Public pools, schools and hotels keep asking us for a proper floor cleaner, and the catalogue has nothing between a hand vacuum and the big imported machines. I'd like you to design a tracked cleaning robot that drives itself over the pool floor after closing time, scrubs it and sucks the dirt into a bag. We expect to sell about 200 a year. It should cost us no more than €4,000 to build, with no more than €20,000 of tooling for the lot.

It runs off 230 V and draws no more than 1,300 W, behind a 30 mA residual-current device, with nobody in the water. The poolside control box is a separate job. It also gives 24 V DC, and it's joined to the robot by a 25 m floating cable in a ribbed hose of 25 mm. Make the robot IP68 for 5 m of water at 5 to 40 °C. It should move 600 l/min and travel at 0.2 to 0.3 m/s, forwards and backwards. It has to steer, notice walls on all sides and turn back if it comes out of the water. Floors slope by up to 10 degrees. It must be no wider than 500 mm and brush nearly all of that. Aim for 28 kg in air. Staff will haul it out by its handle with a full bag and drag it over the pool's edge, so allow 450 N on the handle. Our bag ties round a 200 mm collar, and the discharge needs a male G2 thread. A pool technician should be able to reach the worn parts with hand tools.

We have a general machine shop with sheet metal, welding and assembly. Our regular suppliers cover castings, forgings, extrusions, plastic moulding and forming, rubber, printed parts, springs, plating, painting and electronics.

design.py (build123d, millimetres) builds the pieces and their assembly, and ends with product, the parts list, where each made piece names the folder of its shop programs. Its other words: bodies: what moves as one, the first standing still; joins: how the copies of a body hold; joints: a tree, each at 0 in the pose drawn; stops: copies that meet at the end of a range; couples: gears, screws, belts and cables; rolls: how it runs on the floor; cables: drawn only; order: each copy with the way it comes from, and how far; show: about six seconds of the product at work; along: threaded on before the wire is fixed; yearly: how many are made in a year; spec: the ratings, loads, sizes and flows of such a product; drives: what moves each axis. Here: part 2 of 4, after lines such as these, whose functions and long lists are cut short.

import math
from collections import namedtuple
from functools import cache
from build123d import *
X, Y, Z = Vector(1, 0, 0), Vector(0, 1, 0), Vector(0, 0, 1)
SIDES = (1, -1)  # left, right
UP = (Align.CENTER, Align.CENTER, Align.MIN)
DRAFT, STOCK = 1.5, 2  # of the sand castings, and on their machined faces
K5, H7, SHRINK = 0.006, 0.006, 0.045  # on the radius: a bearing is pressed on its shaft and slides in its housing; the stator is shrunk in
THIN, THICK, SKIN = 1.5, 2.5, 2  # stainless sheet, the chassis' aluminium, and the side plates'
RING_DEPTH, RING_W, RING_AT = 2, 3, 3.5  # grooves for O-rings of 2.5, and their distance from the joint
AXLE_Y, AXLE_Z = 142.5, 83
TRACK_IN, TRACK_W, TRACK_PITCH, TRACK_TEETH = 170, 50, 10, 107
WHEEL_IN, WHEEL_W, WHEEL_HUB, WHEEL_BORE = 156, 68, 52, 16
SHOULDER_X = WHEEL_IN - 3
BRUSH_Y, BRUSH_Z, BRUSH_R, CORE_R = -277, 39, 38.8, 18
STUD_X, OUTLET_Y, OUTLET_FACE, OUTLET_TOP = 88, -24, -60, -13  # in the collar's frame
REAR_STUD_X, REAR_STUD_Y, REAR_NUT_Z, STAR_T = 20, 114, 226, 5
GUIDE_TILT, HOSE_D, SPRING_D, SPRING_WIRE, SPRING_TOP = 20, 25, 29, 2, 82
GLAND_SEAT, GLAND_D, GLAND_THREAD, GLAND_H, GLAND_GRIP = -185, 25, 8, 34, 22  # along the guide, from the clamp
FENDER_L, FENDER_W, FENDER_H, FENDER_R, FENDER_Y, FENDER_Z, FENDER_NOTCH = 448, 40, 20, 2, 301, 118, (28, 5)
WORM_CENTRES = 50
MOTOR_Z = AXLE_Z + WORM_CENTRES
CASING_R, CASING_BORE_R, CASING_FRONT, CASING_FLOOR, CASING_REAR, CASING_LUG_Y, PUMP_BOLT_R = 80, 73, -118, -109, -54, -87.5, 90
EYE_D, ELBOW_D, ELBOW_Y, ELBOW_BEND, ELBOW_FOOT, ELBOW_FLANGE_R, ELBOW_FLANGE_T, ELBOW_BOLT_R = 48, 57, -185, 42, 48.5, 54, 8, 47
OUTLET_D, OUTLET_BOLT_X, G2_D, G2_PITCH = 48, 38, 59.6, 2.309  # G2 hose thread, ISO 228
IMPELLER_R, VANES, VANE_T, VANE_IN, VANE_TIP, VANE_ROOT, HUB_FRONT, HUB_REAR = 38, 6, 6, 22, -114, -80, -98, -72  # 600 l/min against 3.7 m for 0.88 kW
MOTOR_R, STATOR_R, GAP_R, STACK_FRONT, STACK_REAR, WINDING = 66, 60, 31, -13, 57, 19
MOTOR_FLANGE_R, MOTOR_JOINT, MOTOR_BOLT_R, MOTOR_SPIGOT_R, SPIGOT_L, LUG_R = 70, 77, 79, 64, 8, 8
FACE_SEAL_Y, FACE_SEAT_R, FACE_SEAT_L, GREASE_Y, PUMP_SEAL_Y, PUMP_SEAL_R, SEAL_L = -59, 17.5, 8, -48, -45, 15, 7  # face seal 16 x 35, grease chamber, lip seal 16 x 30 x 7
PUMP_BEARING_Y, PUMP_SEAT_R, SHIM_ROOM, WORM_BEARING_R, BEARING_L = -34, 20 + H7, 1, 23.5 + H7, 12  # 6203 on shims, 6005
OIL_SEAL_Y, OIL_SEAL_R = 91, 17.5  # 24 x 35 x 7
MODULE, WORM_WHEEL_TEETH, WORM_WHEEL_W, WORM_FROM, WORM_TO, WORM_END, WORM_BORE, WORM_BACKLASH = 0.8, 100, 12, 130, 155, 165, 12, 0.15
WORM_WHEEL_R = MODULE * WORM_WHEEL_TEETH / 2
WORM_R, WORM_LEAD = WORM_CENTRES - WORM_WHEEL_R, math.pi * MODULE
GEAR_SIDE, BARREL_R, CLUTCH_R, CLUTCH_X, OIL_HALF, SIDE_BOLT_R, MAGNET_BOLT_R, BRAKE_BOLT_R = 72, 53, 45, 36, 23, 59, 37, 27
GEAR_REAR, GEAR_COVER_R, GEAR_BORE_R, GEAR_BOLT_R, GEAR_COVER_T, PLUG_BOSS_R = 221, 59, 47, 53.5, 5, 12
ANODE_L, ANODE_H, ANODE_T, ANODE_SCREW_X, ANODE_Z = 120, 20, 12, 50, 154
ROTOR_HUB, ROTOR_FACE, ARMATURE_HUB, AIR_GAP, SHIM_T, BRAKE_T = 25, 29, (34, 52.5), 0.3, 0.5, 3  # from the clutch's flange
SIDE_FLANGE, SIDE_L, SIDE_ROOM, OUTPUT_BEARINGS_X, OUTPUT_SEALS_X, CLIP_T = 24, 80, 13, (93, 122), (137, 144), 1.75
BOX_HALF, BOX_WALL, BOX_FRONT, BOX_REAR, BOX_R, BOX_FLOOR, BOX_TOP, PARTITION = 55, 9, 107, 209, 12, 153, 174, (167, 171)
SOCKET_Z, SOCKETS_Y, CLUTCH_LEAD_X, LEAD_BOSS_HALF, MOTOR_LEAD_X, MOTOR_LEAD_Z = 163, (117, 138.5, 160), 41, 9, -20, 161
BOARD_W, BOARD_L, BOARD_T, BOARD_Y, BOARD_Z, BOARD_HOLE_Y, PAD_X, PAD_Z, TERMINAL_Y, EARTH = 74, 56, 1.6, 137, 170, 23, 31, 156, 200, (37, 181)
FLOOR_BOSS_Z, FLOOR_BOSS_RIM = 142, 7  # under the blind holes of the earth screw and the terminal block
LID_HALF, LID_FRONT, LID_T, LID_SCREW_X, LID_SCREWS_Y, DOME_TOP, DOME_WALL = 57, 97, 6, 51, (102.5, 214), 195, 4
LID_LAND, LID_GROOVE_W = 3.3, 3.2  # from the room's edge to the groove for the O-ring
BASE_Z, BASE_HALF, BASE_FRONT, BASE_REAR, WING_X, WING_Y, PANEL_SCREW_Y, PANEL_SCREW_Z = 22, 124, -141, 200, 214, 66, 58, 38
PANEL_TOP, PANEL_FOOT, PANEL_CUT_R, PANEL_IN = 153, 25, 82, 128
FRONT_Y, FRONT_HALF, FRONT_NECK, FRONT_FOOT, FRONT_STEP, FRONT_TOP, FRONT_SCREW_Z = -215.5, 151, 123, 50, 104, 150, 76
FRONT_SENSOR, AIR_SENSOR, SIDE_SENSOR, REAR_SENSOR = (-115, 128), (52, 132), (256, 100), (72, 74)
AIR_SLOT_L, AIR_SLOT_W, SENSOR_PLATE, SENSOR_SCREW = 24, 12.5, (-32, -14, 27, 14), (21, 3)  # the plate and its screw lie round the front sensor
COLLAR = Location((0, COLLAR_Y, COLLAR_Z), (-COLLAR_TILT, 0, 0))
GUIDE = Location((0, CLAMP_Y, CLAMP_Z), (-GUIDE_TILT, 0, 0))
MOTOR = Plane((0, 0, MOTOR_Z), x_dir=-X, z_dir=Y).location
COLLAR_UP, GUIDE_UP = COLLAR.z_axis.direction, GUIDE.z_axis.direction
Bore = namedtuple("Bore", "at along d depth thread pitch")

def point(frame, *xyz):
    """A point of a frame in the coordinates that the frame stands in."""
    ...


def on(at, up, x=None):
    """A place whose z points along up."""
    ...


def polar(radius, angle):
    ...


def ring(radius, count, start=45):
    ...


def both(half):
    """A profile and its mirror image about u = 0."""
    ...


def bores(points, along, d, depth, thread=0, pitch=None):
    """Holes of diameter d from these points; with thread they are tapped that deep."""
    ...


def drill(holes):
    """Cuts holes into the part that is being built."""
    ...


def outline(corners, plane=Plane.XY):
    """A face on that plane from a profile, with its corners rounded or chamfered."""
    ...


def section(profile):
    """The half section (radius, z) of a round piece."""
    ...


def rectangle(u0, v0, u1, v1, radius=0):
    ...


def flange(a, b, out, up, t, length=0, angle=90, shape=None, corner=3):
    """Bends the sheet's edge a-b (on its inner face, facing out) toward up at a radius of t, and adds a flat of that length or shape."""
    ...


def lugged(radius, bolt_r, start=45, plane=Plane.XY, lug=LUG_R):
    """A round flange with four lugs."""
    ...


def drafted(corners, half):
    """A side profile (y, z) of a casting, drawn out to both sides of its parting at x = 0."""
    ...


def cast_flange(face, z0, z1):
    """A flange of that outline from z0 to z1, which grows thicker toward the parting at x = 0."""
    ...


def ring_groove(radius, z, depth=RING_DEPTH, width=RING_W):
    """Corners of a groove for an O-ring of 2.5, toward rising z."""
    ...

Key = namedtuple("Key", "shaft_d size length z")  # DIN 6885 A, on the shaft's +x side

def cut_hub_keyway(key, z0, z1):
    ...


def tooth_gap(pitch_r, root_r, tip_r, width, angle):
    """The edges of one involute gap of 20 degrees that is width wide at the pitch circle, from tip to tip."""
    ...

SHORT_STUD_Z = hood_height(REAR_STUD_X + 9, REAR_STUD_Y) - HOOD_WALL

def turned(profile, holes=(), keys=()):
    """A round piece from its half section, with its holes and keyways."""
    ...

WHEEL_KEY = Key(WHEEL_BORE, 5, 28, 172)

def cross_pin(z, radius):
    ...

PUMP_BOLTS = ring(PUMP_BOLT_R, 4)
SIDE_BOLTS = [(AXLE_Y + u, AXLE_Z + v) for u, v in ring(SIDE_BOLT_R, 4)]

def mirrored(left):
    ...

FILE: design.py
def make_front_plate():
    top = FRONT_TOP - 2 * THIN
    with BuildPart() as plate:
        extrude(outline(both([(FRONT_NECK, FRONT_FOOT, 3), (FRONT_NECK, FRONT_STEP, 1.5), (FRONT_HALF, FRONT_STEP, 2), (FRONT_HALF, top)]), Plane.XZ.offset(-FRONT_Y)), THIN)
        flange((-FRONT_HALF, FRONT_Y, top), (FRONT_HALF, FRONT_Y, top), Z, Y, THIN, 10)
        for d, spots in ((5.5, [(s * STUD_X, FRONT_SCREW_Z) for s in SIDES]), (18.5, [FRONT_SENSOR]), (4.5, [[a + b for a, b in zip(FRONT_SENSOR, SENSOR_SCREW)]])):
            drill(bores([(x, FRONT_Y, z) for x, z in spots], -Y, d, THIN))
        with BuildSketch(Plane.XZ.offset(-FRONT_Y)):
            with Locations(*[(s * AIR_SENSOR[0], AIR_SENSOR[1]) for s in SIDES]):
                SlotOverall(AIR_SLOT_L, AIR_SLOT_W)
        extrude(amount=THIN, mode=Mode.SUBTRACT)
    return plate.part


def make_sensor_plate():
    with BuildPart() as plate:
        extrude(outline(rectangle(*SENSOR_PLATE, 3)), THIN)
        drill(bores([(0, 0, 0)], Z, 18.5, THIN) + bores([(*SENSOR_SCREW, 0)], Z, 4.5, THIN))
    return plate.part


@cache
def make_left_side_plate():
    top, half = PANEL_TOP - 2 * SKIN, 92
    step, reach = WING_X - SKIN - TRACK_IN + 10, WING_X - PANEL_IN - 3 * SKIN
    with BuildPart() as plate:
        with BuildSketch(Plane.YZ.offset(WING_X)):
            add(outline([(-82, PANEL_FOOT, 2), (82, PANEL_FOOT, 2), (82, 100), (half, 135), (half, top), (-half, top), (-half, 135), (-82, 100)]))
            with Locations((-AXLE_Y, AXLE_Z), (AXLE_Y, AXLE_Z)):
                Circle(PANEL_CUT_R, mode=Mode.SUBTRACT)
        extrude(amount=SKIN)
        flange((WING_X, -half, top), (WING_X, half, top), Z, -X, SKIN, shape=[(0, 0), (2 * half, 0), (2 * half, step, 3), (half + 58, step, 3), (half + 58, reach, 3), (half - 58, reach), (half - 58, step, 3), (0, step, 3)])
        flange((PANEL_IN + 2 * SKIN, -58, PANEL_TOP - SKIN), (PANEL_IN + 2 * SKIN, -30, PANEL_TOP - SKIN), -X, -Z, SKIN, 70)
        drill(bores([(WING_X, s * PANEL_SCREW_Y, PANEL_SCREW_Z) for s in SIDES], X, 5.5, SKIN) + bores([(PANEL_IN, -44, 92)], X, 6.5, SKIN))
    return plate.part


def make_right_side_plate():
    return mirrored(make_left_side_plate())


# ---------------------------------------------------------------- pump and motor (z of these pieces runs along the motor's axis, y points up)

OUTLET = MOTOR.inverse() * COLLAR * Pos(0, OUTLET_Y, OUTLET_FACE)
OUTLET_WAY = -OUTLET.z_axis.direction
ELBOW_BOLTS = [polar(ELBOW_BOLT_R, a) for a in (30, 150, 210, 330)]
PILOT_R, PILOT_H = IMPELLER_R + 1, 2.5  # the elbow is the pump's front cover: impeller and face seal come out by its seat
CASING_HOLES = bores([(x, y, CASING_LUG_Y) for x, y in PUMP_BOLTS], Z, 6.6, CASING_REAR - CASING_LUG_Y) + bores([(x, y, CASING_FRONT) for x, y in ELBOW_BOLTS], Z, 5, CASING_FLOOR - CASING_FRONT, CASING_FLOOR - CASING_FRONT)
OUTLET_THREADS = bores([point(OUTLET, s * OUTLET_BOLT_X, 0, 0) for s in SIDES], OUTLET_WAY, 6, 16, 12)
CASING_TURNED = [(PILOT_R, CASING_FRONT, -0.5), (110, CASING_FRONT), (110, CASING_REAR), (CASING_BORE_R, CASING_REAR, -0.5), (CASING_BORE_R, CASING_FLOOR, 8), (PILOT_R, CASING_FLOOR, -2)]
OUTLET_PAD_HALF, OUTLET_PAD_TOP, OUTLET_DEPTH = 47, 99, 30


def casing_body():
    """The pump casing's outside as cast, drafted from its rear face."""
    front, rear, lean = CASING_FRONT - STOCK, CASING_REAR + STOCK, math.tan(math.radians(DRAFT))
    with BuildPart() as body:
        revolve(section([(0, front), (ELBOW_FLANGE_R + 2, front), (ELBOW_FLANGE_R + 3, CASING_FRONT + 2), (CASING_R - (rear - front) * lean, CASING_FRONT + 2, 14), (CASING_R, rear), (0, rear)]), Axis.Z)
        for angle in range(45, 360, 90):
            loft([Rot(0, 0, angle) * outline([(CASING_R - 6, -r), (PUMP_BOLT_R + r, -r, r - 0.1), (PUMP_BOLT_R + r, r, r - 0.1), (CASING_R - 6, r)], Plane.XY.offset(z))
                  for z, r in ((rear, LUG_R + 1), (CASING_LUG_Y - STOCK, LUG_R))])
        loft([outline(both([(OUTLET_PAD_HALF - shrink, 50), (OUTLET_PAD_HALF - shrink, OUTLET_PAD_TOP - shrink)]), Plane.XY.offset(z)) for z, shrink in ((rear, 0), (CASING_FRONT + 2, 1.7))])
    return body.part


def casing_lug_seats():
    """What the mill takes from the lugs' fronts."""
    return [Rot(0, 0, angle) * outline(rectangle(CASING_R, -2 * LUG_R, 110, 2 * LUG_R), Plane.XY.offset(CASING_LUG_Y)) for angle in range(45, 360, 90)]


def make_pump_casing():
    with BuildPart() as casing:
        add(casing_body())
        revolve(section(CASING_TURNED), Axis.Z, mode=Mode.INTERSECT)
        extrude(casing_lug_seats(), -2 * STOCK, mode=Mode.SUBTRACT)
        extrude(outline(rectangle(-60, -60, 60, 60), Plane(OUTLET)), 15, mode=Mode.SUBTRACT)
        drill(CASING_HOLES + OUTLET_THREADS + bores([OUTLET.position], OUTLET_WAY, OUTLET_D, OUTLET_DEPTH))
    return casing.part


ELBOW_FACE = CASING_FRONT - ELBOW_FLANGE_T
ELBOW_HOLES = bores([(x, y, CASING_FRONT) for x, y in ELBOW_BOLTS], -Z, 5.5, ELBOW_FLANGE_T)
ELBOW_SPOTS = bores([(x, y, ELBOW_FACE) for x, y in ELBOW_BOLTS], -Z, 11, 5)


def elbow_pipe(d, start=0, end=0):
    with BuildPart() as pipe:
        with BuildLine() as path:
            FilletPolyline((0, 0, CASING_FRONT + start), (0, 0, ELBOW_Y), (0, ELBOW_FOOT - MOTOR_Z - end, ELBOW_Y), radius=ELBOW_BEND)
        with BuildSketch(Plane.XY.offset(CASING_FRONT + start)):
            Circle(d / 2)
        sweep(path=path.wire())
    return pipe.part


def elbow_body():
    back = [(0, ELBOW_FACE - 9.5), (ELBOW_D / 2 - 1, ELBOW_FACE - 9.5), (ELBOW_D / 2 + 2, ELBOW_FACE - 6, 4), (ELBOW_FLANGE_R, ELBOW_FACE - 1.5, 2)]
    with BuildPart() as body:
        add(elbow_pipe(ELBOW_D))
        revolve(section(back + [(ELBOW_FLANGE_R, CASING_FRONT), (PILOT_R - 0.1, CASING_FRONT), (PILOT_R - 0.1, CASING_FRONT + PILOT_H), (0, CASING_FRONT + PILOT_H)]), Axis.Z)
    return body.part


def make_elbow():
    with BuildPart() as elbow:
        add(elbow_body())
        add(elbow_pipe(EYE_D, 5, 5), mode=Mode.SUBTRACT)
        drill(ELBOW_HOLES + ELBOW_SPOTS)
    return elbow.part


def make_foam_ring(outer, inner, thickness):
    return turned(rectangle(inner / 2, 0, outer / 2, thickness))


INLET_RING, OUTLET_RING = (72, EYE_D, 10), (80, G2_D + 0.4, 8)  # squeezed by 35 and 30 %
SPIGOT_FOOT, SPIGOT_FLANGE, SPIGOT_THREAD, G2_RELIEF, G2_RELIEF_W = OUTLET_FACE + THIN, 10.3, 20, 1.8, 4
SPIGOT_H = OUTLET_TOP - SPIGOT_FOOT
SPIGOT = [(OUTLET_D / 2, 0, -0.5), (47, 0, -0.5), (47, SPIGOT_FLANGE, -0.5), (G2_D / 2, SPIGOT_FLANGE), *ring_groove(G2_D / 2, SPIGOT_H - SPIGOT_THREAD - G2_RELIEF_W / 2, G2_RELIEF, G2_RELIEF_W), (G2_D / 2, SPIGOT_H, -1.5), (27, SPIGOT_H, -0.4), (OUTLET_D / 2, 8)]
SPIGOT_HOLES = bores([(s * OUTLET_BOLT_X, 0, SPIGOT_FLANGE) for s in SIDES], -Z, 6.6, SPIGOT_FLANGE)
SPIGOT_SINK = 13.5


def make_outlet_spigot():
    with BuildPart() as spigot:
        revolve(section(SPIGOT), Axis.Z)
        with Locations(*[h.at for h in SPIGOT_HOLES]):
            CounterSinkHole(3.3, SPIGOT_SINK / 2, SPIGOT_FLANGE, 90)
    return spigot.part


def make_outlet_plate():
    rear, half = 105, 48
    with BuildPart() as plate:
        extrude(outline(both([(half, rear), (half, rear - 8, 10), (STUD_X + 11, 25, 30), (STUD_X + 11, -18, 25), (68, -50, 6)])), THIN)
        flange((-half, rear, 0), (half, rear, 0), Y, -Z, THIN, 8)
        for d, xs in ((OUTLET_D, [0]), (6.6, [-OUTLET_BOLT_X, OUTLET_BOLT_X]), (10, [-STUD_X, STUD_X])):
            drill(bores([(x, 0, 0) for x in xs], Z, d, THIN))
    return plate.part


IMPELLER_BORE = 12
IMPELLER_KEY = Key(IMPELLER_BORE, 4, 18, (HUB_FRONT + HUB_REAR) / 2)
SHROUD_BACK, HUB_R = VANE_ROOT + 5, 13
IMPELLER = [(IMPELLER_BORE / 2, HUB_FRONT, -0.5), (VANE_IN - 3, HUB_FRONT), (VANE_IN - 3, VANE_TIP), (IMPELLER_R, VANE_TIP), (IMPELLER_R, SHROUD_BACK), (HUB_R, SHROUD_BACK), (HUB_R, HUB_REAR), (IMPELLER_BORE / 2, HUB_REAR, -0.5)]


def impeller_body():
    """A back shroud with straight vanes, which pump whichever way the motor turns."""
    rim = IMPELLER_R + STOCK
    with BuildPart() as body:
        revolve(section([(0, HUB_FRONT - STOCK), (HUB_R, HUB_FRONT - STOCK), (HUB_R + 1, VANE_ROOT, 4), (rim + 1.2, VANE_ROOT), (rim + 1.4, SHROUD_BACK + STOCK), (HUB_R + 0.5 + STOCK, SHROUD_BACK + STOCK), (HUB_R + STOCK, HUB_REAR + STOCK), (0, HUB_REAR + STOCK)]), Axis.Z)
        for k in range(VANES):
            loft([Rot(0, 0, 360 * (k + 0.5) / VANES) * outline([(VANE_IN - grow, -t / 2, 1.5), (rim + grow / 3, -t / 2), (rim + grow / 3, t / 2), (VANE_IN - grow, t / 2, 1.5)], Plane.XY.offset(z))
                  for z, t, grow in ((VANE_ROOT + 1, VANE_T, 3), (VANE_TIP - STOCK, VANE_T - 2, 0.5))])
    return body.part


def make_impeller():
    with BuildPart() as impeller:
        add(impeller_body())
        revolve(section(IMPELLER), Axis.Z, mode=Mode.INTERSECT)
        cut_hub_keyway(IMPELLER_KEY, HUB_FRONT, HUB_REAR)
    return impeller.part


PUMP_FLANGE_Y, MOTOR_FLANGE_Y, BOSS_END = CASING_REAR + 12, MOTOR_JOINT - 10, PUMP_BEARING_Y + 13
NOSE_END, WEB_R = FACE_SEAL_Y - 1, 13
# From the bearing to the pump, each on a shoulder of its own: shims, lip seal, the wider grease chamber, the face seal's seat
SEAL_BORES = [(PUMP_SEAT_R, PUMP_BEARING_Y - SHIM_ROOM), (WEB_R, PUMP_BEARING_Y - SHIM_ROOM), (WEB_R, PUMP_SEAL_Y + SEAL_L), (PUMP_SEAL_R, PUMP_SEAL_Y + SEAL_L), (PUMP_SEAL_R, PUMP_SEAL_Y, -0.6), (PUMP_SEAL_R + 1, PUMP_SEAL_Y),
              (PUMP_SEAL_R + 1, FACE_SEAL_Y + FACE_SEAT_L), (FACE_SEAT_R, FACE_SEAL_Y + FACE_SEAT_L)]
# The room for the stator and the bearing's boss, as cast
MOTOR_ROOM = [(0, BOSS_END), (25, BOSS_END, 2), (26, PUMP_FLANGE_Y, 4), (STATOR_R - 2.5, PUMP_FLANGE_Y, 5), (STATOR_R - 2.5, MOTOR_JOINT + 40), (0, MOTOR_JOINT + 40)]
# What the lathe leaves
MOTOR_TURNED = [(FACE_SEAT_R, NOSE_END, -0.8), (24, NOSE_END, -1), (24, CASING_REAR - 3), (CASING_BORE_R - 0.05, CASING_REAR - 3, -0.8), (CASING_BORE_R - 0.05, CASING_REAR), (110, CASING_REAR), (110, MOTOR_JOINT), (MOTOR_SPIGOT_R - 0.03, MOTOR_JOINT),
                *ring_groove(MOTOR_SPIGOT_R - 0.03, MOTOR_JOINT + RING_AT), (MOTOR_SPIGOT_R - 0.03, MOTOR_JOINT + SPIGOT_L, -0.8), (STATOR_R - SHRINK, MOTOR_JOINT + SPIGOT_L, -0.5), (STATOR_R - SHRINK, STACK_FRONT), (21, STACK_FRONT), (21, BOSS_END + 0.2),
                (PUMP_SEAT_R, BOSS_END - 0.8), *SEAL_BORES]
MOTOR_BOLT_FACE = rectangle(MOTOR_FLANGE_R + 1, MOTOR_FLANGE_Y - 6, 110, MOTOR_FLANGE_Y)
MOTOR_HOLES = bores([(x, y, CASING_REAR) for x, y in ring(PUMP_BOLT_R, 4, 0)], Z, 6, 15, 15) + bores([(x, y, MOTOR_JOINT) for x, y in ring(MOTOR_BOLT_R, 4, 0)], -Z, 6.6, 10)
GREASE_WAYS = [Vector(*way) for way in ring(1, 2, 135)]  # in on the left; air and spent grease leave by a relief valve on the right
GREASE_PORTS = [h for way in GREASE_WAYS for h in bores([way * (CASING_R + 1) + Z * GREASE_Y], -way, 6, 13, 10)]
GREASE_HOLES = GREASE_PORTS + [h for way in GREASE_WAYS for h in bores([way * (CASING_R - 11) + Z * GREASE_Y], -way, 5, CASING_R - 26)]


def motor_body():
    """The motor housing's outside as cast; its lugs lie on x and y."""
    disc = lambda radius: Face(Wire.make_circle(radius + STOCK))
    with BuildPart() as body:
        revolve(section([(0, CASING_REAR), (MOTOR_R + 4, CASING_REAR), (MOTOR_R + 4, PUMP_FLANGE_Y + 1), (MOTOR_R, PUMP_FLANGE_Y + 5, 5), (MOTOR_R, MOTOR_FLANGE_Y - 7, 5), (MOTOR_R + 3, MOTOR_FLANGE_Y - 3),
                         (MOTOR_R + 3, MOTOR_JOINT), (0, MOTOR_JOINT)]), Axis.Z)
        add(cast_flange(disc(24), NOSE_END - STOCK - 1, CASING_REAR))
        add(cast_flange(disc(CASING_BORE_R), CASING_REAR - 3 - STOCK, CASING_REAR))
        add(cast_flange(lugged(CASING_R, PUMP_BOLT_R, 0), CASING_REAR - STOCK, PUMP_FLANGE_Y - 1))
        add(cast_flange(lugged(MOTOR_FLANGE_R, MOTOR_BOLT_R, 0), MOTOR_FLANGE_Y - STOCK, MOTOR_JOINT + STOCK))
        add(cast_flange(disc(MOTOR_SPIGOT_R), MOTOR_JOINT, MOTOR_JOINT + SPIGOT_L + STOCK))
    return body.part


def make_motor_housing():
    with BuildPart() as housing:
        add(motor_body())
        revolve(section(MOTOR_TURNED), Axis.Z, mode=Mode.INTERSECT)
        revolve([section(MOTOR_ROOM), section(MOTOR_BOLT_FACE)], Axis.Z, mode=Mode.SUBTRACT)
        drill(MOTOR_HOLES + GREASE_HOLES)
    return housing.part


def make_stator():
    winding = lambda z0, z1: section(rectangle(GAP_R + 3, z0, STATOR_R - 6, z1, 6))
    with BuildPart() as stator:
        revolve([section(rectangle(GAP_R + 0.4, STACK_FRONT, STATOR_R, STACK_REAR)), winding(STACK_FRONT - WINDING, STACK_REAR + WINDING)], Axis.Z)
    return stator.part


def make_rotor():
    return turned([(11, STACK_FRONT), (27.5, STACK_FRONT), (27.5, STACK_FRONT - 6), (GAP_R, STACK_FRONT - 6, -1), (GAP_R, STACK_REAR + 6, -1), (27.5, STACK_REAR + 6), (27.5, STACK_REAR), (11, STACK_REAR)])


SHAFT_NOSE, NOSE_RELIEF, NOSE_RELIEF_W, WORM_HUB_R = HUB_FRONT - 14.5, 1.1, 3, 8.5
# The seals' lands lie half a millimetre under the bearings' seats, so that no ring is pressed over them
HUB_SEAT_R, PUMP_LAND_R, PUMP_JOURNAL_R, ROTOR_SEAT_R, WORM_JOURNAL_R, OIL_LAND_R, WORM_SEAT_R = IMPELLER_BORE / 2 - 0.01, 8, 8.5 + K5, 11.02, 12.5 + K5, 12, WORM_BORE / 2 - 0.01
ROTOR_SHAFT = [(0, SHAFT_NOSE), (5, SHAFT_NOSE, -1), *ring_groove(5, HUB_FRONT - 1, NOSE_RELIEF, NOSE_RELIEF_W)[:3], (HUB_SEAT_R, HUB_FRONT + 0.5, -0.5), (HUB_SEAT_R, HUB_REAR), (PUMP_LAND_R - 0.6, HUB_REAR), (PUMP_LAND_R, HUB_REAR + 2),
               (PUMP_LAND_R, PUMP_BEARING_Y - 2), (PUMP_JOURNAL_R, PUMP_BEARING_Y), (PUMP_JOURNAL_R, PUMP_BEARING_Y + BEARING_L), (ROTOR_SEAT_R, PUMP_BEARING_Y + BEARING_L, -0.5), (ROTOR_SEAT_R, STACK_REAR), (15, STACK_REAR, -0.5),
               (15, MOTOR_JOINT, -0.5), (WORM_JOURNAL_R, MOTOR_JOINT), (WORM_JOURNAL_R, MOTOR_JOINT + BEARING_L), (OIL_LAND_R, MOTOR_JOINT + BEARING_L + 2), (OIL_LAND_R, WORM_FROM - 8), (WORM_HUB_R, WORM_FROM),
               (WORM_SEAT_R, WORM_FROM), (WORM_SEAT_R, WORM_END, -0.8), (0, WORM_END)]
WORM_PIN_Y = (WORM_TO + WORM_END) / 2
WORM_SHAFT_PIN = cross_pin(WORM_PIN_Y, WORM_BORE / 2)


def make_rotor_shaft():
    return turned(ROTOR_SHAFT, WORM_SHAFT_PIN, [IMPELLER_KEY])


def make_worm():
    tip, root, start = WORM_R + MODULE, WORM_R - 1.25 * MODULE, AXLE_Y - 6.5 * WORM_LEAD  # the groove starts on +y, so that it faces the wheel at the cross shaft
    gap = lambda r: WORM_LEAD / 4 + WORM_BACKLASH / 4 + (r - WORM_R) * math.tan(math.radians(20))
    groove = outline([(r, way * gap(r)) for r, way in ((root, -1), (tip + 0.2, -1), (tip + 0.2, 1), (root, 1))], Plane.XZ)
    turn = Solid.sweep(groove, Edge.make_helix(WORM_LEAD, WORM_LEAD, WORM_R), is_frenet=True)
    with BuildPart() as worm:
        revolve(section([(WORM_BORE / 2, WORM_FROM, -0.5), (tip, WORM_FROM), (tip, WORM_TO), (WORM_HUB_R, WORM_TO), (WORM_HUB_R, WORM_END, -0.5), (WORM_BORE / 2, WORM_END)]), Axis.Z)
        drill(cross_pin(WORM_PIN_Y, WORM_HUB_R))
        for k in range(1, 13):
            add(Pos(0, 0, start + k * WORM_LEAD) * Rot(0, 0, 90) * turn, mode=Mode.SUBTRACT, clean=False)
    return worm.part


def make_seal_seat():
    """The face seal's ring of silicon carbide in its rubber cup."""
    return turned([(PUMP_LAND_R + 0.75, 0), (FACE_SEAT_R, 0), (FACE_SEAT_R, FACE_SEAT_L, -0.8), (PUMP_LAND_R + 0.75, FACE_SEAT_L)])


def make_seal_head():
    """The face seal's bellows, spring and running ring, as the impeller's hub presses them."""
    length, grip = FACE_SEAL_Y - HUB_REAR, PUMP_LAND_R - 0.05
    return turned([(grip, 0), (16, 0, 1.5), (16, length - 3, 1), (11.5, length - 3), (11.5, length), (PUMP_LAND_R + 1, length), (PUMP_LAND_R + 1, 6), (grip, 6)])


# ---------------------------------------------------------------- gear, clutches and outputs

CASE_FOOT, OIL_TOP, OIL_FRONT, GEAR_FLANGE_Y, REAR_FLANGE_Y = AXLE_Z - BARREL_R, BOX_FLOOR - 6, AXLE_Y - 47.5, MOTOR_JOINT + 18, GEAR_REAR - 14
CROSS_BEARING_X, CROSS_SEAL_X, CROSS_BOSS_X, OIL_BOSS_Y = CLUTCH_X - 10, 18.3, 15.5, OIL_SEAL_Y + SEAL_L + 3
MOTOR_BOLTS = [(x, MOTOR_JOINT, MOTOR_Z + z) for x, z in ring(MOTOR_BOLT_R, 4)]
COVER_BOLTS = ring(GEAR_BOLT_R, 4)
MAGNET_BOLTS = ring(MAGNET_BOLT_R, 3, 30)
BRAKE_BOLTS = ring(BRAKE_BOLT_R, 3, 90)
LID_BOLTS = [(s * LID_SCREW_X, y) for s in SIDES for y in LID_SCREWS_Y]
BOARD_SCREWS = [(s * PAD_X, BOARD_Y + e * BOARD_HOLE_Y) for s in SIDES for e in SIDES]
TERMINAL_SCREWS = [(s * PAD_X, TERMINAL_Y) for s in SIDES]
PADS = [(x, y, BOARD_Z) for x, y in BOARD_SCREWS] + [(x, y, PAD_Z) for x, y in (*TERMINAL_SCREWS, EARTH)]
MOTOR_RECESS, BEARING_BOSS_R = MOTOR_JOINT + SPIGOT_L + 1, 28
LEAD_HOLE = Bore(Vector(MOTOR_LEAD_X, MOTOR_RECESS, MOTOR_LEAD_Z), Y, 12, PARTITION[1] - MOTOR_RECESS + 1, 0, 0)  # under the board, and through the partition
GEAR_FRONT_HOLES = bores(MOTOR_BOLTS, Y, 6, 14.5, 11.5) + [LEAD_HOLE]
GEAR_COVER_THREADS = bores([(x, GEAR_REAR, AXLE_Z + z) for x, z in COVER_BOLTS], -Y, 5, 11, 8.5)
ANODE_THREADS = bores([(s * ANODE_SCREW_X, GEAR_REAR, ANODE_Z) for s in SIDES], -Y, 5, 11.5, 9.5)
GEAR_REAR_HOLES = GEAR_COVER_THREADS + ANODE_THREADS
GEAR_TOP_HOLES = bores([(x, y, BOX_TOP) for x, y in LID_BOLTS], -Z, 5, 13.5, 11.5) + bores(PADS[:-1], -Z, 3, 7, 6) + bores(PADS[-1:], -Z, 4, 7.2, 6)
CLUTCH_LEAD_HOLES = bores([(s * CLUTCH_LEAD_X, AXLE_Y, BOX_FLOOR + 1) for s in SIDES], -Z, 8, 29)  # the clutches' plugs pass them


def box_outline(grow=0):
    """The junction room's edge, or a line that far outside it."""
    half = BOX_HALF - BOX_WALL + grow
    return rectangle(-half, BOX_FRONT - grow, half, BOX_REAR + grow, BOX_R + grow)


def gear_side_holes(s):
    return (bores([(s * GEAR_SIDE, y, z) for y, z in SIDE_BOLTS], -s * X, 6, 20, 16) + bores([(s * CLUTCH_X, AXLE_Y + u, AXLE_Z + v) for u, v in MAGNET_BOLTS], -s * X, 4, 8, 6.5)
            + bores([(s * BOX_HALF, y, SOCKET_Z) for y in SOCKETS_Y], -s * X, 12, BOX_WALL + 3.5, BOX_WALL + 3.5, 1.5))


def gear_body():
    """The gear housing's outside: motor flange, oil case, cross barrel, junction box and rear flange."""
    reach, corner = GEAR_SIDE + STOCK, polar(MOTOR_BOLT_R + 10, 45)[0]
    eight = [(x, MOTOR_Z + z, r) for a in range(0, 360, 90) for x, z, r in ((*polar(MOTOR_FLANGE_R + 0.5, a), 60), (*polar(corner * math.sqrt(2), a + 45), LUG_R))]
    front = drafted(rectangle(MOTOR_JOINT - STOCK - 2, 0, GEAR_FLANGE_Y + 1, 2 * MOTOR_Z), 80) & Solid.extrude(outline(eight, Plane.XZ), Y * GEAR_REAR)
    rear = drafted(rectangle(REAR_FLANGE_Y - 1, 0, GEAR_REAR + STOCK + 2, 2 * MOTOR_Z), 80) & Solid.make_cylinder(GEAR_COVER_R, GEAR_REAR + 20, Plane((0, 0, AXLE_Z), z_dir=Y))
    with BuildPart() as body:
        add([front, rear])
        add(drafted([(OIL_FRONT - 7, CASE_FOOT - 0.5, BARREL_R), (GEAR_REAR - 5, CASE_FOOT - 0.5), (GEAR_REAR - 5, BOX_FLOOR), (OIL_FRONT - 7, BOX_FLOOR)], OIL_HALF + 6))
        add(drafted(rectangle(GEAR_FLANGE_Y - 5, BOX_FLOOR - 7, GEAR_REAR + STOCK + 1.5, BOX_TOP + STOCK + 1.5, 3), BOX_HALF + STOCK))
        add(drafted(rectangle(EARTH[1] - FLOOR_BOSS_RIM, FLOOR_BOSS_Z, TERMINAL_Y + FLOOR_BOSS_RIM, BOX_FLOOR, 2), EARTH[0] + FLOOR_BOSS_RIM))
        add(drafted(rectangle(AXLE_Y - LEAD_BOSS_HALF, AXLE_Z, AXLE_Y + LEAD_BOSS_HALF, BOX_FLOOR, 2), CLUTCH_LEAD_X + LEAD_BOSS_HALF))
        add(drafted(rectangle(GEAR_FLANGE_Y - 8, AXLE_Z, GEAR_FLANGE_Y + 8, MOTOR_Z + 2, 3), reach))
        for s in SIDES:
            side = Plane((0, AXLE_Y, AXLE_Z), x_dir=Y, z_dir=s * X)
            loft([lugged(BARREL_R - shrink, SIDE_BOLT_R, 45, side.offset(x), LUG_R + 1.4 - shrink) for x, shrink in ((0, 0), (reach, reach * math.tan(math.radians(DRAFT))))])
    return body.part


def oil_room(past=0):
    """The cored room round the gear, with the bearing bosses and the opening that the wheel goes in by."""
    low, opening = CASE_FOOT + 5.5, GEAR_BORE_R - 3
    with BuildPart() as room:
        extrude(outline([(OIL_FRONT, low, 47.5), (REAR_FLANGE_Y, low), (REAR_FLANGE_Y, OIL_TOP, 5), (OIL_FRONT, OIL_TOP, 5)], Plane.YZ), OIL_HALF, both=True)
        fillet([e for face in room.faces().filter_by(Axis.X) for e in face.edges()], 4)
        extrude(outline(rectangle(-16, AXLE_Z - opening, 16, AXLE_Z + opening, 12), Plane.XZ.offset(10 - REAR_FLANGE_Y)), -24 - past)
        for s in SIDES:
            with Locations(on((s * CROSS_BOSS_X, AXLE_Y, AXLE_Z), s * X)):
                Cone(21, 25, 13, align=UP, mode=Mode.SUBTRACT)
        with Locations(on((0, OIL_BOSS_Y, MOTOR_Z), -Y)):
            Cone(22.5, 25.5, 11, align=UP, mode=Mode.SUBTRACT)
    return room.part


def box_room(stock=0, past=10):
    with BuildPart() as room:
        extrude(outline(box_outline(), Plane.XY.offset(BOX_FLOOR)), BOX_TOP - BOX_FLOOR + past)
        extrude(outline(rectangle(-BOX_HALF, PARTITION[0], BOX_HALF, PARTITION[1]), Plane.XY.offset(BOX_FLOOR)), BOX_TOP - BOX_FLOOR + stock, mode=Mode.SUBTRACT)
        for x, y, top in PADS:
            with Locations((x, y, BOX_FLOOR)):
                Cylinder(4.5, top - BOX_FLOOR + stock, align=UP, mode=Mode.SUBTRACT)
    return room.part


LEAD_IN, CROSS_SEAT_R, CROSS_SEAL_R, GEAR_WEB_R, CROSS_STEP = 0.6, 17.5 + H7, 16, 13.5, CROSS_BEARING_X - 0.2


def mouth(radius, z, way):
    """The lead-in of a bore that opens at z and runs that way."""
    return [(radius + LEAD_IN, z), (radius, z + way * LEAD_IN)]


SEAL_SEAT = MOTOR_JOINT + BEARING_L
FRONT_BORES = [[(0, MOTOR_JOINT), *mouth(WORM_BEARING_R, MOTOR_JOINT, 1), (WORM_BEARING_R, SEAL_SEAT), *mouth(OIL_SEAL_R, SEAL_SEAT, 1), (OIL_SEAL_R, OIL_SEAL_Y + SEAL_L), (GEAR_WEB_R, OIL_SEAL_Y + SEAL_L), (GEAR_WEB_R, OIL_BOSS_Y + 2), (0, OIL_BOSS_Y + 2)],
               [(BEARING_BOSS_R, MOTOR_JOINT), *mouth(MOTOR_SPIGOT_R, MOTOR_JOINT, 1), (MOTOR_SPIGOT_R, MOTOR_RECESS), (BEARING_BOSS_R, MOTOR_RECESS)]]
CROSS_BORE = [(0, GEAR_SIDE), *mouth(CLUTCH_R, GEAR_SIDE, -1), (CLUTCH_R, CLUTCH_X), *mouth(CROSS_SEAT_R, CLUTCH_X, -1), (CROSS_SEAT_R, CROSS_STEP), *mouth(CROSS_SEAL_R, CROSS_STEP, -1), (CROSS_SEAL_R, CROSS_SEAL_X),
              (GEAR_WEB_R, CROSS_SEAL_X), (GEAR_WEB_R, 0), (0, 0)]
REAR_BORE = [(0, 0), *mouth(GEAR_BORE_R, 0, -1), (GEAR_BORE_R, -SPIGOT_L), (0, -SPIGOT_L)]
GEAR_COVER_PLACE = on((0, GEAR_REAR, AXLE_Z), Y, -X)


def socket_spots(s):
    return bores([(s * BOX_HALF, y, SOCKET_Z) for y in SOCKETS_Y], s * X, 20, 3)

def make_gear_housing():
    with BuildPart() as housing:
        add(gear_body())
        extrude(outline(rectangle(MOTOR_JOINT, 0, GEAR_REAR, 2 * MOTOR_Z), Plane.YZ), GEAR_SIDE, both=True, mode=Mode.INTERSECT)
        extrude(outline(rectangle(LID_FRONT - 1, BOX_TOP, GEAR_REAR + 1, BOX_TOP + 10), Plane.YZ), GEAR_SIDE, both=True, mode=Mode.SUBTRACT)
        add([oil_room(5), box_room()], mode=Mode.SUBTRACT)
        add([MOTOR * turned(profile) for profile in FRONT_BORES] + [GEAR_COVER_PLACE * turned(REAR_BORE)], mode=Mode.SUBTRACT)
        for s in SIDES:
            add(on((0, AXLE_Y, AXLE_Z), s * X) * turned(CROSS_BORE), mode=Mode.SUBTRACT)
            drill(socket_spots(s) + gear_side_holes(s))
        drill(GEAR_FRONT_HOLES + GEAR_REAR_HOLES + GEAR_TOP_HOLES + CLUTCH_LEAD_HOLES)
    return housing.part


GEAR_COVER_END = 0.5 - SPIGOT_L
GEAR_COVER = [(0, GEAR_COVER_END), (GEAR_BORE_R - 0.03, GEAR_COVER_END, -0.8), *ring_groove(GEAR_BORE_R - 0.03, -RING_AT), (GEAR_BORE_R - 0.03, 0), (GEAR_COVER_R, 0), (GEAR_COVER_R, GEAR_COVER_T, -1), (0, GEAR_COVER_T)]
GEAR_COVER_HOLES = bores([(x, y, GEAR_COVER_T) for x, y in COVER_BOLTS], -Z, 5.5, GEAR_COVER_T)
GEAR_COVER_RECESS = rectangle(PLUG_BOSS_R, GEAR_COVER_END, GEAR_BORE_R - 6, -1)
OIL_HOLE = bores([(0, 0, GEAR_COVER_T)], -Z, 12, GEAR_COVER_T - GEAR_COVER_END, GEAR_COVER_T - GEAR_COVER_END, 1.5)  # oil is filled up to it, to the wheel's axis


def make_gear_cover():
    with BuildPart() as cover:
        revolve(section(GEAR_COVER), Axis.Z)
        revolve(section(GEAR_COVER_RECESS), Axis.Z, mode=Mode.SUBTRACT)
        drill(GEAR_COVER_HOLES + OIL_HOLE)
    return cover.part


def make_anode():
    with BuildPart() as anode:
        extrude(outline(rectangle(-ANODE_L / 2, -ANODE_H / 2, ANODE_L / 2, ANODE_H / 2, 6)), ANODE_T, taper=5)
        drill(bores([(s * ANODE_SCREW_X, 0, 0) for s in SIDES], Z, 5.5, ANODE_T))
    return anode.part


WORM_WHEEL_KEY, WHEEL_HUB_R, WHEEL_HUB_END = Key(20, 6, 18, 3.5), 17, 13.5
CLUTCH_KEYS = [Key(17, 5, 18, s * 51) for s in SIDES]
SET_SCREW = bores([(WHEEL_HUB_R, 0, 9.5)], -X, 5, 6, 6)


def make_worm_wheel():
    """Its throat and its teeth curve round the worm."""
    half, outside, hob_r, rim = WORM_WHEEL_W / 2, WORM_WHEEL_R + 2 * MODULE, 1.4 * WORM_R, WORM_WHEEL_R - 6
    flanks = tooth_gap(WORM_WHEEL_R, WORM_WHEEL_R - 1.25 * MODULE, WORM_WHEEL_R + 1.6 * MODULE, WORM_LEAD / 2 + WORM_BACKLASH / 2, 0)
    hob = Axis((WORM_WHEEL_R + hob_r, 0, 0), Y)
    gap = Solid.revolve(Face(Wire([*flanks, Edge.make_line(flanks[-1] @ 1, flanks[0] @ 0)])).rotate(hob, -35), 70, hob).rotate(Axis.X, -math.degrees(math.atan(MODULE / 2 / WORM_R)))
    with BuildPart() as wheel:
        revolve(section([(10, -half, -0.5), (WHEEL_HUB_R, -half), (WHEEL_HUB_R, -half / 2, 1.5), (rim, -half / 2, 1.5), (rim, -half), (outside, -half), (outside, half), (rim, half), (rim, half / 2, 1.5), (WHEEL_HUB_R, half / 2, 1.5),
                         (WHEEL_HUB_R, WHEEL_HUB_END, -0.5), (10, WHEEL_HUB_END, -0.5)]), Axis.Z)
        Torus(WORM_CENTRES, WORM_R - MODULE, mode=Mode.SUBTRACT)
        cut_hub_keyway(WORM_WHEEL_KEY, -half, WHEEL_HUB_END)
        drill(SET_SCREW)
        with PolarLocations(0, WORM_WHEEL_TEETH, 180 / WORM_WHEEL_TEETH):
            add(gap, mode=Mode.SUBTRACT, clean=False)
    return wheel.part


CROSS_END, CROSS_R, CROSS_COLLAR_R, CROSS_COLLAR = 64, 9.99, 12, (-12, -WORM_WHEEL_W / 2)  # the worm wheel stops on the collar, under the worm
HUB_GROOVE_R, HUB_GROOVE_W = 8.1, 1.1  # DIN 471, 17 x 1
ROTOR_CLIP_X, ARMATURE_CLIP_X = CLUTCH_X + ROTOR_HUB + HUB_GROOVE_W / 2, CLUTCH_X + ARMATURE_HUB[0] - HUB_GROOVE_W / 2


def hub_groove(z):
    return ring_groove(8.5 + K5, z, 8.5 + K5 - HUB_GROOVE_R, HUB_GROOVE_W)


HALF_CROSS = [(0, CROSS_END), (8.5 + K5, CROSS_END, -0.5), *hub_groove(ROTOR_CLIP_X)[::-1], (8.5 + K5, CROSS_BEARING_X - 0.05), (CROSS_R, CROSS_BEARING_X - 0.05, -0.4)]
CROSS_SHAFT = [(r, -z, *c) for r, z, *c in HALF_CROSS] + [(CROSS_R, CROSS_COLLAR[0]), *[(CROSS_COLLAR_R, z, -0.3) for z in CROSS_COLLAR], (CROSS_R, CROSS_COLLAR[1])] + HALF_CROSS[::-1]


def make_cross_shaft():
    return turned(CROSS_SHAFT, keys=[WORM_WHEEL_KEY, *CLUTCH_KEYS])


def make_clutch_magnet():
    """Its flange is centred by the housing's bore, and holds the bearing in."""
    return turned([(15, 0), (CLUTCH_R - 0.03, 0, -0.5), (CLUTCH_R - 0.03, 3), (32, 3), (32, 21.5), (20, 21.5), (20, 3), (15, 3)], bores([(u, v, 0) for u, v in MAGNET_BOLTS], Z, 4.5, 3))


def make_clutch_rotor():
    with BuildPart() as rotor:
        revolve(section([(8.5, SHIM_T), (11, SHIM_T), (11, 1.5), (14, 1.5), (14, 4), (19.5, 4), (19.5, 22.5), (32.5, 22.5), (32.5, 10), (35, 10), (35, ROTOR_FACE), (14, ROTOR_FACE), (14, ROTOR_HUB - SHIM_T), (8.5, ROTOR_HUB - SHIM_T)]), Axis.Z)
        cut_hub_keyway(CLUTCH_KEYS[0], 0, ROTOR_HUB)
    return rotor.part


def make_clutch_armature():
    """Its plate floats on leaf springs, which hold it against the brake ring until the magnet draws it to the rotor."""
    (near, far), face = ARMATURE_HUB, ROTOR_FACE + AIR_GAP
    with BuildPart() as armature:
        revolve(section([(8.5, near), (18, near), (18, face), (38.5, face), (38.5, near), (28, near), (28, 38), (16, 38), (16, far), (8.5, far)]), Axis.Z)
        cut_hub_keyway(ARMATURE_KEY, near, far)
    return armature.part


def make_brake_ring():
    """A cup with the lining on its lip; it stands on the floor of the side housing."""
    lining, rim = GEAR_SIDE + SIDE_ROOM - CLUTCH_X - ARMATURE_HUB[0], SIDE_ROOM_R - 0.05
    return turned([(22, 0), (rim, 0, -0.5), (rim, lining), (32, lining), (32, lining - 3.5), (rim - 3, lining - 3.5), (rim - 3, BRAKE_T), (22, BRAKE_T)], bores([(u, v, 0) for u, v in BRAKE_BOLTS], Z, 4.5, BRAKE_T))


SIDE_ROOM_R, SIDE_STOP, SIDE_WEB_R, SIDE_SEAL_STOP = 40, OUTPUT_BEARINGS_X[1] + BEARING_L + 0.1 - GEAR_SIDE, 15, OUTPUT_SEALS_X[0] - GEAR_SIDE
CLIP_Z, CLIP_GROOVE_R, CLIP_GROOVE_W, OUTPUT_SEAT_R = OUTPUT_BEARINGS_X[0] - GEAR_SIDE, 22.25, 1.85, 21 + H7  # DIN 472, 42 x 1.75
SIDE_TURNED = [(SIDE_ROOM_R, 1 - SPIGOT_L, -0.5), (CLUTCH_R - 0.03, 1 - SPIGOT_L, -0.8), *ring_groove(CLUTCH_R - 0.03, -RING_AT), (CLUTCH_R - 0.03, 0), (80, 0), (80, SIDE_FLANGE), (32, SIDE_FLANGE), (32, SIDE_L), (17.5, SIDE_L, -0.8),
               (17.5, SIDE_SEAL_STOP), (SIDE_WEB_R, SIDE_SEAL_STOP), (SIDE_WEB_R, SIDE_STOP), (OUTPUT_SEAT_R, SIDE_STOP),
               (OUTPUT_SEAT_R, CLIP_Z), (CLIP_GROOVE_R, CLIP_Z), (CLIP_GROOVE_R, CLIP_Z - CLIP_GROOVE_W), (OUTPUT_SEAT_R, CLIP_Z - CLIP_GROOVE_W), (OUTPUT_SEAT_R, SIDE_ROOM, -0.5), (SIDE_ROOM_R, SIDE_ROOM)]
BRAKE_THREADS = bores([(u, v, SIDE_ROOM) for u, v in BRAKE_BOLTS], Z, 4, 9.5, 8.2)
SIDE_HOLES = bores([(x, y, 0) for x, y in ring(SIDE_BOLT_R, 4)], Z, 6.6, SIDE_FLANGE)


def side_body():
    """The side housing's outside, drafted both ways from its flange."""
    top = SIDE_FLANGE + STOCK
    with BuildPart() as body:
        loft([lugged(51 - shrink, SIDE_BOLT_R, 45, Plane.XY.offset(z), LUG_R + 0.2 - shrink) for z, shrink in ((-STOCK, 0), (top, 0.8))])
        revolve(section([(0, 1 - SPIGOT_L - STOCK), (CLUTCH_R + STOCK, 1 - SPIGOT_L - STOCK), (CLUTCH_R + STOCK + 0.5, 1), (35, 1), (35, top), (28, top, 3), (26.5, SIDE_L + STOCK), (0, SIDE_L + STOCK)]), Axis.Z)
    return body.part


def make_side_housing():
    with BuildPart() as housing:
        add(side_body())
        revolve(section(SIDE_TURNED), Axis.Z, mode=Mode.INTERSECT)
        drill(SIDE_HOLES + BRAKE_THREADS)
    return housing.part


ARMATURE_KEY, OUTPUT_END = Key(17, 5, 16, 79), WHEEL_IN + WHEEL_HUB - 0.4  # the bolt clamps the rear wheel
ARMATURE_SEAT, OUTPUT_LAND_R = CLUTCH_X + ARMATURE_HUB[1], 9.95  # the outer bearing passes clear over the seals' land, which is within their h11
OUTPUT_SHAFT = [(0, 66), (8.5 + K5, 66, -0.5), *hub_groove(ARMATURE_CLIP_X), (8.5 + K5, ARMATURE_SEAT), (10 + K5, ARMATURE_SEAT, -0.5), (10 + K5, OUTPUT_BEARINGS_X[0] + 12), (12.5, OUTPUT_BEARINGS_X[0] + 12, -0.3), (12.5, OUTPUT_BEARINGS_X[1], -0.3), (10 + K5, OUTPUT_BEARINGS_X[1]),
                (10 + K5, OUTPUT_BEARINGS_X[1] + BEARING_L), (OUTPUT_LAND_R, OUTPUT_BEARINGS_X[1] + BEARING_L + 1), (OUTPUT_LAND_R, SHOULDER_X, -0.5), (WHEEL_BORE / 2 - 0.02, SHOULDER_X), (WHEEL_BORE / 2 - 0.02, OUTPUT_END, -0.8), (0, OUTPUT_END)]
OUTPUT_THREAD = bores([(0, 0, OUTPUT_END)], -Z, 8, 24, 19)


def make_output_shaft():
    return turned(OUTPUT_SHAFT, OUTPUT_THREAD, [ARMATURE_KEY, WHEEL_KEY])


# ---------------------------------------------------------------- junction room

LID = rectangle(-LID_HALF, LID_FRONT, LID_HALF, GEAR_REAR - 1, 6)
DOME_HALF, GLAND_PAD_HALF, STUD_BOSS_R = 48, 20, 9
DOME = both([(DOME_HALF, BOX_FRONT - DOME_WALL, 12), (DOME_HALF, PARTITION[1], 12), (GLAND_PAD_HALF, PARTITION[1], 9), (GLAND_PAD_HALF, GEAR_REAR - 1)])
LID_ROOM = rectangle(DOME_WALL - DOME_HALF, BOX_FRONT, DOME_HALF - DOME_WALL, PARTITION[0], 8)  # over the board's plugs
LID_CHANNEL, LID_CHANNEL_H = rectangle(-4, PARTITION[0] - 8, 4, 192, 3.5), 9  # takes the sheathed 24 V cores over the partition
GLAND_PLACE = GUIDE * Pos(0, 0, GLAND_SEAT)
LID_HOLES = bores([(x, y, BOX_TOP) for x, y in LID_BOLTS], Z, 5.5, LID_T)
STUD_THREADS = bores([(s * REAR_STUD_X, REAR_STUD_Y, SHORT_STUD_Z) for s in SIDES], -Z, 6, 12.5, 10.5)
GLAND_HOLE = bores([GLAND_PLACE.position], -GUIDE_UP, GLAND_D, 20, 20, 1.5)


def lid_groove():
    return outline(box_outline(LID_LAND + LID_GROOVE_W), Plane.XY.offset(BOX_TOP)) - outline(box_outline(LID_LAND), Plane.XY.offset(BOX_TOP))


def make_junction_lid():
    """It seats metal to metal on an O-ring, inside its screws, and carries the cable's gland and the hood."""
    joint = Plane.XY.offset(BOX_TOP)
    with BuildPart() as lid:
        extrude(outline(LID, joint), LID_T)
        extrude(outline(DOME, joint), DOME_TOP - BOX_TOP)
        split(bisect_by=Plane(GLAND_PLACE), keep=Keep.BOTTOM)
        with Locations(*[(h.at.X, h.at.Y, DOME_TOP) for h in STUD_THREADS]):
            Cylinder(STUD_BOSS_R, SHORT_STUD_Z - DOME_TOP, align=UP)
        extrude(outline(LID_ROOM, joint), DOME_TOP - DOME_WALL - BOX_TOP, mode=Mode.SUBTRACT)
        extrude(outline(LID_CHANNEL, joint), LID_CHANNEL_H, mode=Mode.SUBTRACT)
        extrude(lid_groove(), RING_DEPTH, dir=Z, mode=Mode.SUBTRACT)
        drill(LID_HOLES + STUD_THREADS + GLAND_HOLE)
    return lid.part


def make_lid_o_ring():
    path = outline(box_outline(LID_LAND + LID_GROOVE_W / 2)).outer_wire()
    with BuildPart() as o_ring:
        with BuildSketch(Plane(path @ 0, z_dir=path % 0)):
            Circle(1.25)
        sweep(path=path)
    return o_ring.part


def make_junction_board():
    with BuildPart() as board:
        extrude(outline(rectangle(-BOARD_W / 2, -BOARD_L / 2, BOARD_W / 2, BOARD_L / 2)), BOARD_T)
        drill(bores([(x, y - BOARD_Y, 0) for x, y in BOARD_SCREWS], Z, 3.2, BOARD_T))
    return board.part


TERMINALS_X, TERMINAL_ROWS, TERMINAL_W = [8 * k - 20 for k in range(6)], (4, 9.5), 14


def make_terminal_block():
    """Each pole takes two cores from the front, one over the other, and needs no driver."""
    with BuildPart() as block:
        Box(2 * PAD_X + 7, 7, 3, align=UP)
        Box(50, TERMINAL_W, 13, align=UP)
        drill(bores([(s * PAD_X, 0, 0) for s in SIDES], Z, 3.2, 3) + bores([(x, -TERMINAL_W / 2, z) for x in TERMINALS_X for z in TERMINAL_ROWS], Y, 3.5, 4))
    return block.part


# ---------------------------------------------------------------- standard parts

CAP_HEADS = {3: (5.5, 2.5), 4: (7, 3), 5: (8.5, 4), 6: (10, 5), 8: (13, 6)}  # ISO 4762: head, key
BUTTON_HEADS = {4: (7.6, 2.2, 2.5), 5: (9.5, 2.75, 3), 6: (10.5, 3.3, 4)}  # ISO 7380: head, height, key
NUTS = {4: (7, 3.2), 6: (10, 5.2), 8: (13, 6.8), 10: (16, 8.4)}  # ISO 4032: across flats, height


def hexagon(across, z0, z1, mode=Mode.ADD):
    extrude(outline(ring(across / math.sqrt(3), 6, 0), Plane.XY.offset(z0)), z1 - z0, mode=mode)


def screw(d, length, head, key):
    """A screw with that head (corners from the shank outward and up) and a hexagon socket."""
    with BuildPart() as piece:
        revolve(section([(0, -length), (d / 2, -length, -d / 10), *head, (0, head[-1][1])]), Axis.Z)
        hexagon(key, head[-1][1] - key * 0.6, head[-1][1], Mode.SUBTRACT)
    return piece.part


def make_cap_screw(d, length):
    head, key = CAP_HEADS[d]
    return screw(d, length, [(d / 2, 0), (head / 2, 0), (head / 2, d, -d / 10)], key)


def make_button_screw(d, length):
    head, height, key = BUTTON_HEADS[d]
    return screw(d, length, [(d / 2, 0), (head / 2, 0), (head / 2, height * 0.7, height * 0.5), (key * 0.65, height)], key)


def make_sunk_screw(length):
    return screw(6, length, [(3, -3.72), (6.72, 0)], 4)


def make_set_screw(d, length):
    return screw(d, length, [(d / 2, 0)], d / 2)


def make_hex_bolt(d, length, across, height):
    with BuildPart() as bolt:
        revolve(section([(0, -length), (d / 2, -length, -d / 12), (d / 2, 0), (0, 0)]), Axis.Z)
        hexagon(across, 0, height)
    return bolt.part


def make_screw_plug():
    """DIN 910 M12x1.5 on its sealing ring."""
    with BuildPart() as plug:
        revolve(section([(0, -10.5), (6, -10.5, -1), (6, 0), (8, 0), (8, 1.5), (8.5, 1.5), (8.5, 4.5), (0, 4.5)]), Axis.Z)
        hexagon(13, 4.5, 10.5)
    return plug.part


def make_nut(d, across, height, collar=0):
    with BuildPart() as nut:
        hexagon(across, 0, height)
        if collar:
            revolve(section([(0, height), (across * 0.47, height), (across * 0.47, height + collar, collar / 2), (0, height + collar)]), Axis.Z)
        Cylinder(d / 2, height + collar, align=UP, mode=Mode.SUBTRACT)
    return nut.part


def make_dome_nut():
    with BuildPart() as nut:
        hexagon(10, 0, 4.8)
        revolve(section([(0, 4.8), (4.75, 4.8), (4.75, 12, 4.7), (0, 12)]), Axis.Z)
        Cylinder(3, 7.2, align=UP, mode=Mode.SUBTRACT)
    return nut.part


def make_ring(bore, outside, width):
    """A washer, spacer, bearing ring or pin, standing on z = 0."""
    return turned(rectangle(bore / 2, 0, outside / 2, width))


def make_races(bore, middle, outside):
    inner, outer, half = middle / 2, middle / 2 + 0.25, BEARING_L / 2
    return (turned([(bore / 2, 0), (inner, 0), *ring_groove(inner, half, 0.7, 1.5), (inner, BEARING_L), (bore / 2, BEARING_L)]),
            turned([(outside / 2, 0), (outer, 0), *ring_groove(outer, half, 0.8, 1.4), (outer, BEARING_L), (outside / 2, BEARING_L)]))


def make_clinch_nut(d, shank, body):
    return turned([(d / 2, -0.9), (shank / 2, -0.9), (shank / 2, 0), (body / 2, 0), (body / 2, 2), (d / 2, 2)])


def make_key(size, length):
    with BuildPart() as key:
        with BuildSketch():
            SlotOverall(length, size)
        extrude(amount=size)
    return key.part


def make_o_ring(bore, cord=2.5):
    with BuildPart() as o_ring:
        Torus((bore + cord) / 2, cord / 2)
    return o_ring.part


def make_lip_seal(bore, outside):
    r, rim = bore / 2, outside / 2
    return turned([(r + 0.4, 0), (rim, 0), (rim, 7, -0.5), (rim - 1.5, 7), (rim - 1.5, 1.5), (r + 2, 1.5), (r + 2, 6), (r + 0.5, 6), (r - 0.15, 4.5), (r + 0.4, 3)])


def make_circlip(inner, outer, thickness):
    with BuildPart() as clip:
        revolve(section(rectangle(inner, 0, outer, thickness)), Axis.Z, 325)
    return clip.part


def face_groove(bore, cord):
    """Corners of a groove for that O-ring in a face at z = 0, outward."""
    inner, outer, depth = bore / 2 - 0.1, bore / 2 + 1.3 * cord - 0.1, 0.75 * cord
    return [(inner, 0), (inner, depth), (outer, depth), (outer, 0)]


GLAND_RING, SOCKET_RING, SOCKET_THREAD, SOCKET_NOSE, PLUG_SEAT, PLUG_L = (26, 2), (13, 1.5), 9, 16, 8, 28


def make_cable_gland():
    """Its nut closes a claw on the hose's ribs, a seal on the cable's sheath and a cone on its strain core."""
    grip, floor = HOSE_D / 2 - 0.3, GLAND_H - GLAND_GRIP
    with BuildPart() as gland:
        revolve(section([(0, -GLAND_THREAD), (GLAND_D / 2, -GLAND_THREAD, -0.8), (GLAND_D / 2, 0), *face_groove(*GLAND_RING), (16.5, 0), (16.5, 3), (14.2, 3), (14.2, GLAND_H), (0, GLAND_H)]), Axis.Z)
        hexagon(29, 3, 9)
        hexagon(29, 18, GLAND_H - 4)
        revolve(section([(0, -GLAND_THREAD), (8, -GLAND_THREAD), (8, floor), (grip, floor), (grip, GLAND_H), (0, GLAND_H)]), Axis.Z, mode=Mode.SUBTRACT)
    return gland.part


def make_sensor_socket():
    with BuildPart() as socket:
        revolve(section([(0, -SOCKET_THREAD), (6, -SOCKET_THREAD, -0.8), (6, 0), *face_groove(*SOCKET_RING), (9.5, 0), (9.5, 2.5), (6, 2.5), (6, SOCKET_NOSE, -0.6), (0, SOCKET_NOSE)]), Axis.Z)
        hexagon(13, 2.5, 6.5)
    return socket.part


def make_sensor_plug():
    depth = SOCKET_NOSE - PLUG_SEAT
    return turned([(6, 0), (7.5, 0, -0.5), (7.5, 11, -0.5), (6, 11), (5.5, 20), (3.5, PLUG_L), (0, PLUG_L), (0, depth), (6, depth)])


def make_sensor(d, across, nose, length):
    """A threaded barrel with a fixed collar that bears on z = 0; its lens looks along +z."""
    with BuildPart() as sensor:
        revolve(section([(0, -length), (d / 2, -length, -1), (d / 2, nose, -0.5), (d / 2 - 2, nose), (d / 2 - 2, nose - 1), (0, nose - 1)]), Axis.Z)
        Cylinder(across / 2, 1.5, align=UP)
    return sensor.part


def make_grease_nipple():
    with BuildPart() as nipple:
        revolve(section([(0, -11), (3, -11, -0.5), (3, 14), (4.5, 14), (4.5, 23, 2), (0, 23)]), Axis.Z)
        hexagon(11, 0, 12)
    return nipple.part


def make_grease_union():
    with BuildPart() as union:
        revolve(section([(1.5, -7), (3, -7), (3, 0), (4.5, 0), (4.5, 12, -1), (1.5, 12)]), Axis.Z)
    return union.part


def make_relief_valve():
    with BuildPart() as valve:
        revolve(section([(0, -7), (3, -7, -0.5), (3, 0), (3.5, 0), (3.5, 9, -1), (0, 9)]), Axis.Z)
        hexagon(8, 0, 5)
    return valve.part


# ---------------------------------------------------------------- where the copies stand (the first of a pair is on the left)

def shifted(places, *distances):
    return [place * Pos(0, 0, d) for place in places for d in distances]


def seats(holes, lift=0, frame=Location()):
    """Where the screws of these holes bear, lift above their mouths."""
    return [frame * on(h.at - h.along * lift, -h.along) for h in holes]


def turned_over(places, grip):
    """The far side of what these screws pass through."""
    return [place * Pos(0, 0, -grip) * Rot(180, 0, 0) for place in places]


REAR, FRONT, BRUSH = ([on((0, y, z), s * X, x) for s in SIDES] for y, z, x in ((AXLE_Y, AXLE_Z, Y), (-AXLE_Y, AXLE_Z, Z), (BRUSH_Y, BRUSH_Z, Y)))
MOTOR_CAN = MOTOR * Rot(0, 0, 45)
SPIGOT_PLACE = COLLAR * Pos(0, OUTLET_Y, SPIGOT_FOOT)
FENDER_PLACE = Pos(0, FENDER_Y, FENDER_Z)
MAGNETS = [on((s * CLUTCH_X, AXLE_Y, AXLE_Z), s * X, s * Y) for s in SIDES]
BRAKES = [on((s * (GEAR_SIDE + SIDE_ROOM), AXLE_Y, AXLE_Z), -s * X, -Y) for s in SIDES]
PUMP_BEARING, WORM_BEARING = shifted([MOTOR], PUMP_BEARING_Y, MOTOR_JOINT)
SOCKET_SEATS = [on((s * BOX_HALF, y, SOCKET_Z), s * X, Z) for s in SIDES for y in SOCKETS_Y]
ANODE_PLACE = on((0, GEAR_REAR, ANODE_Z), Y, -X)
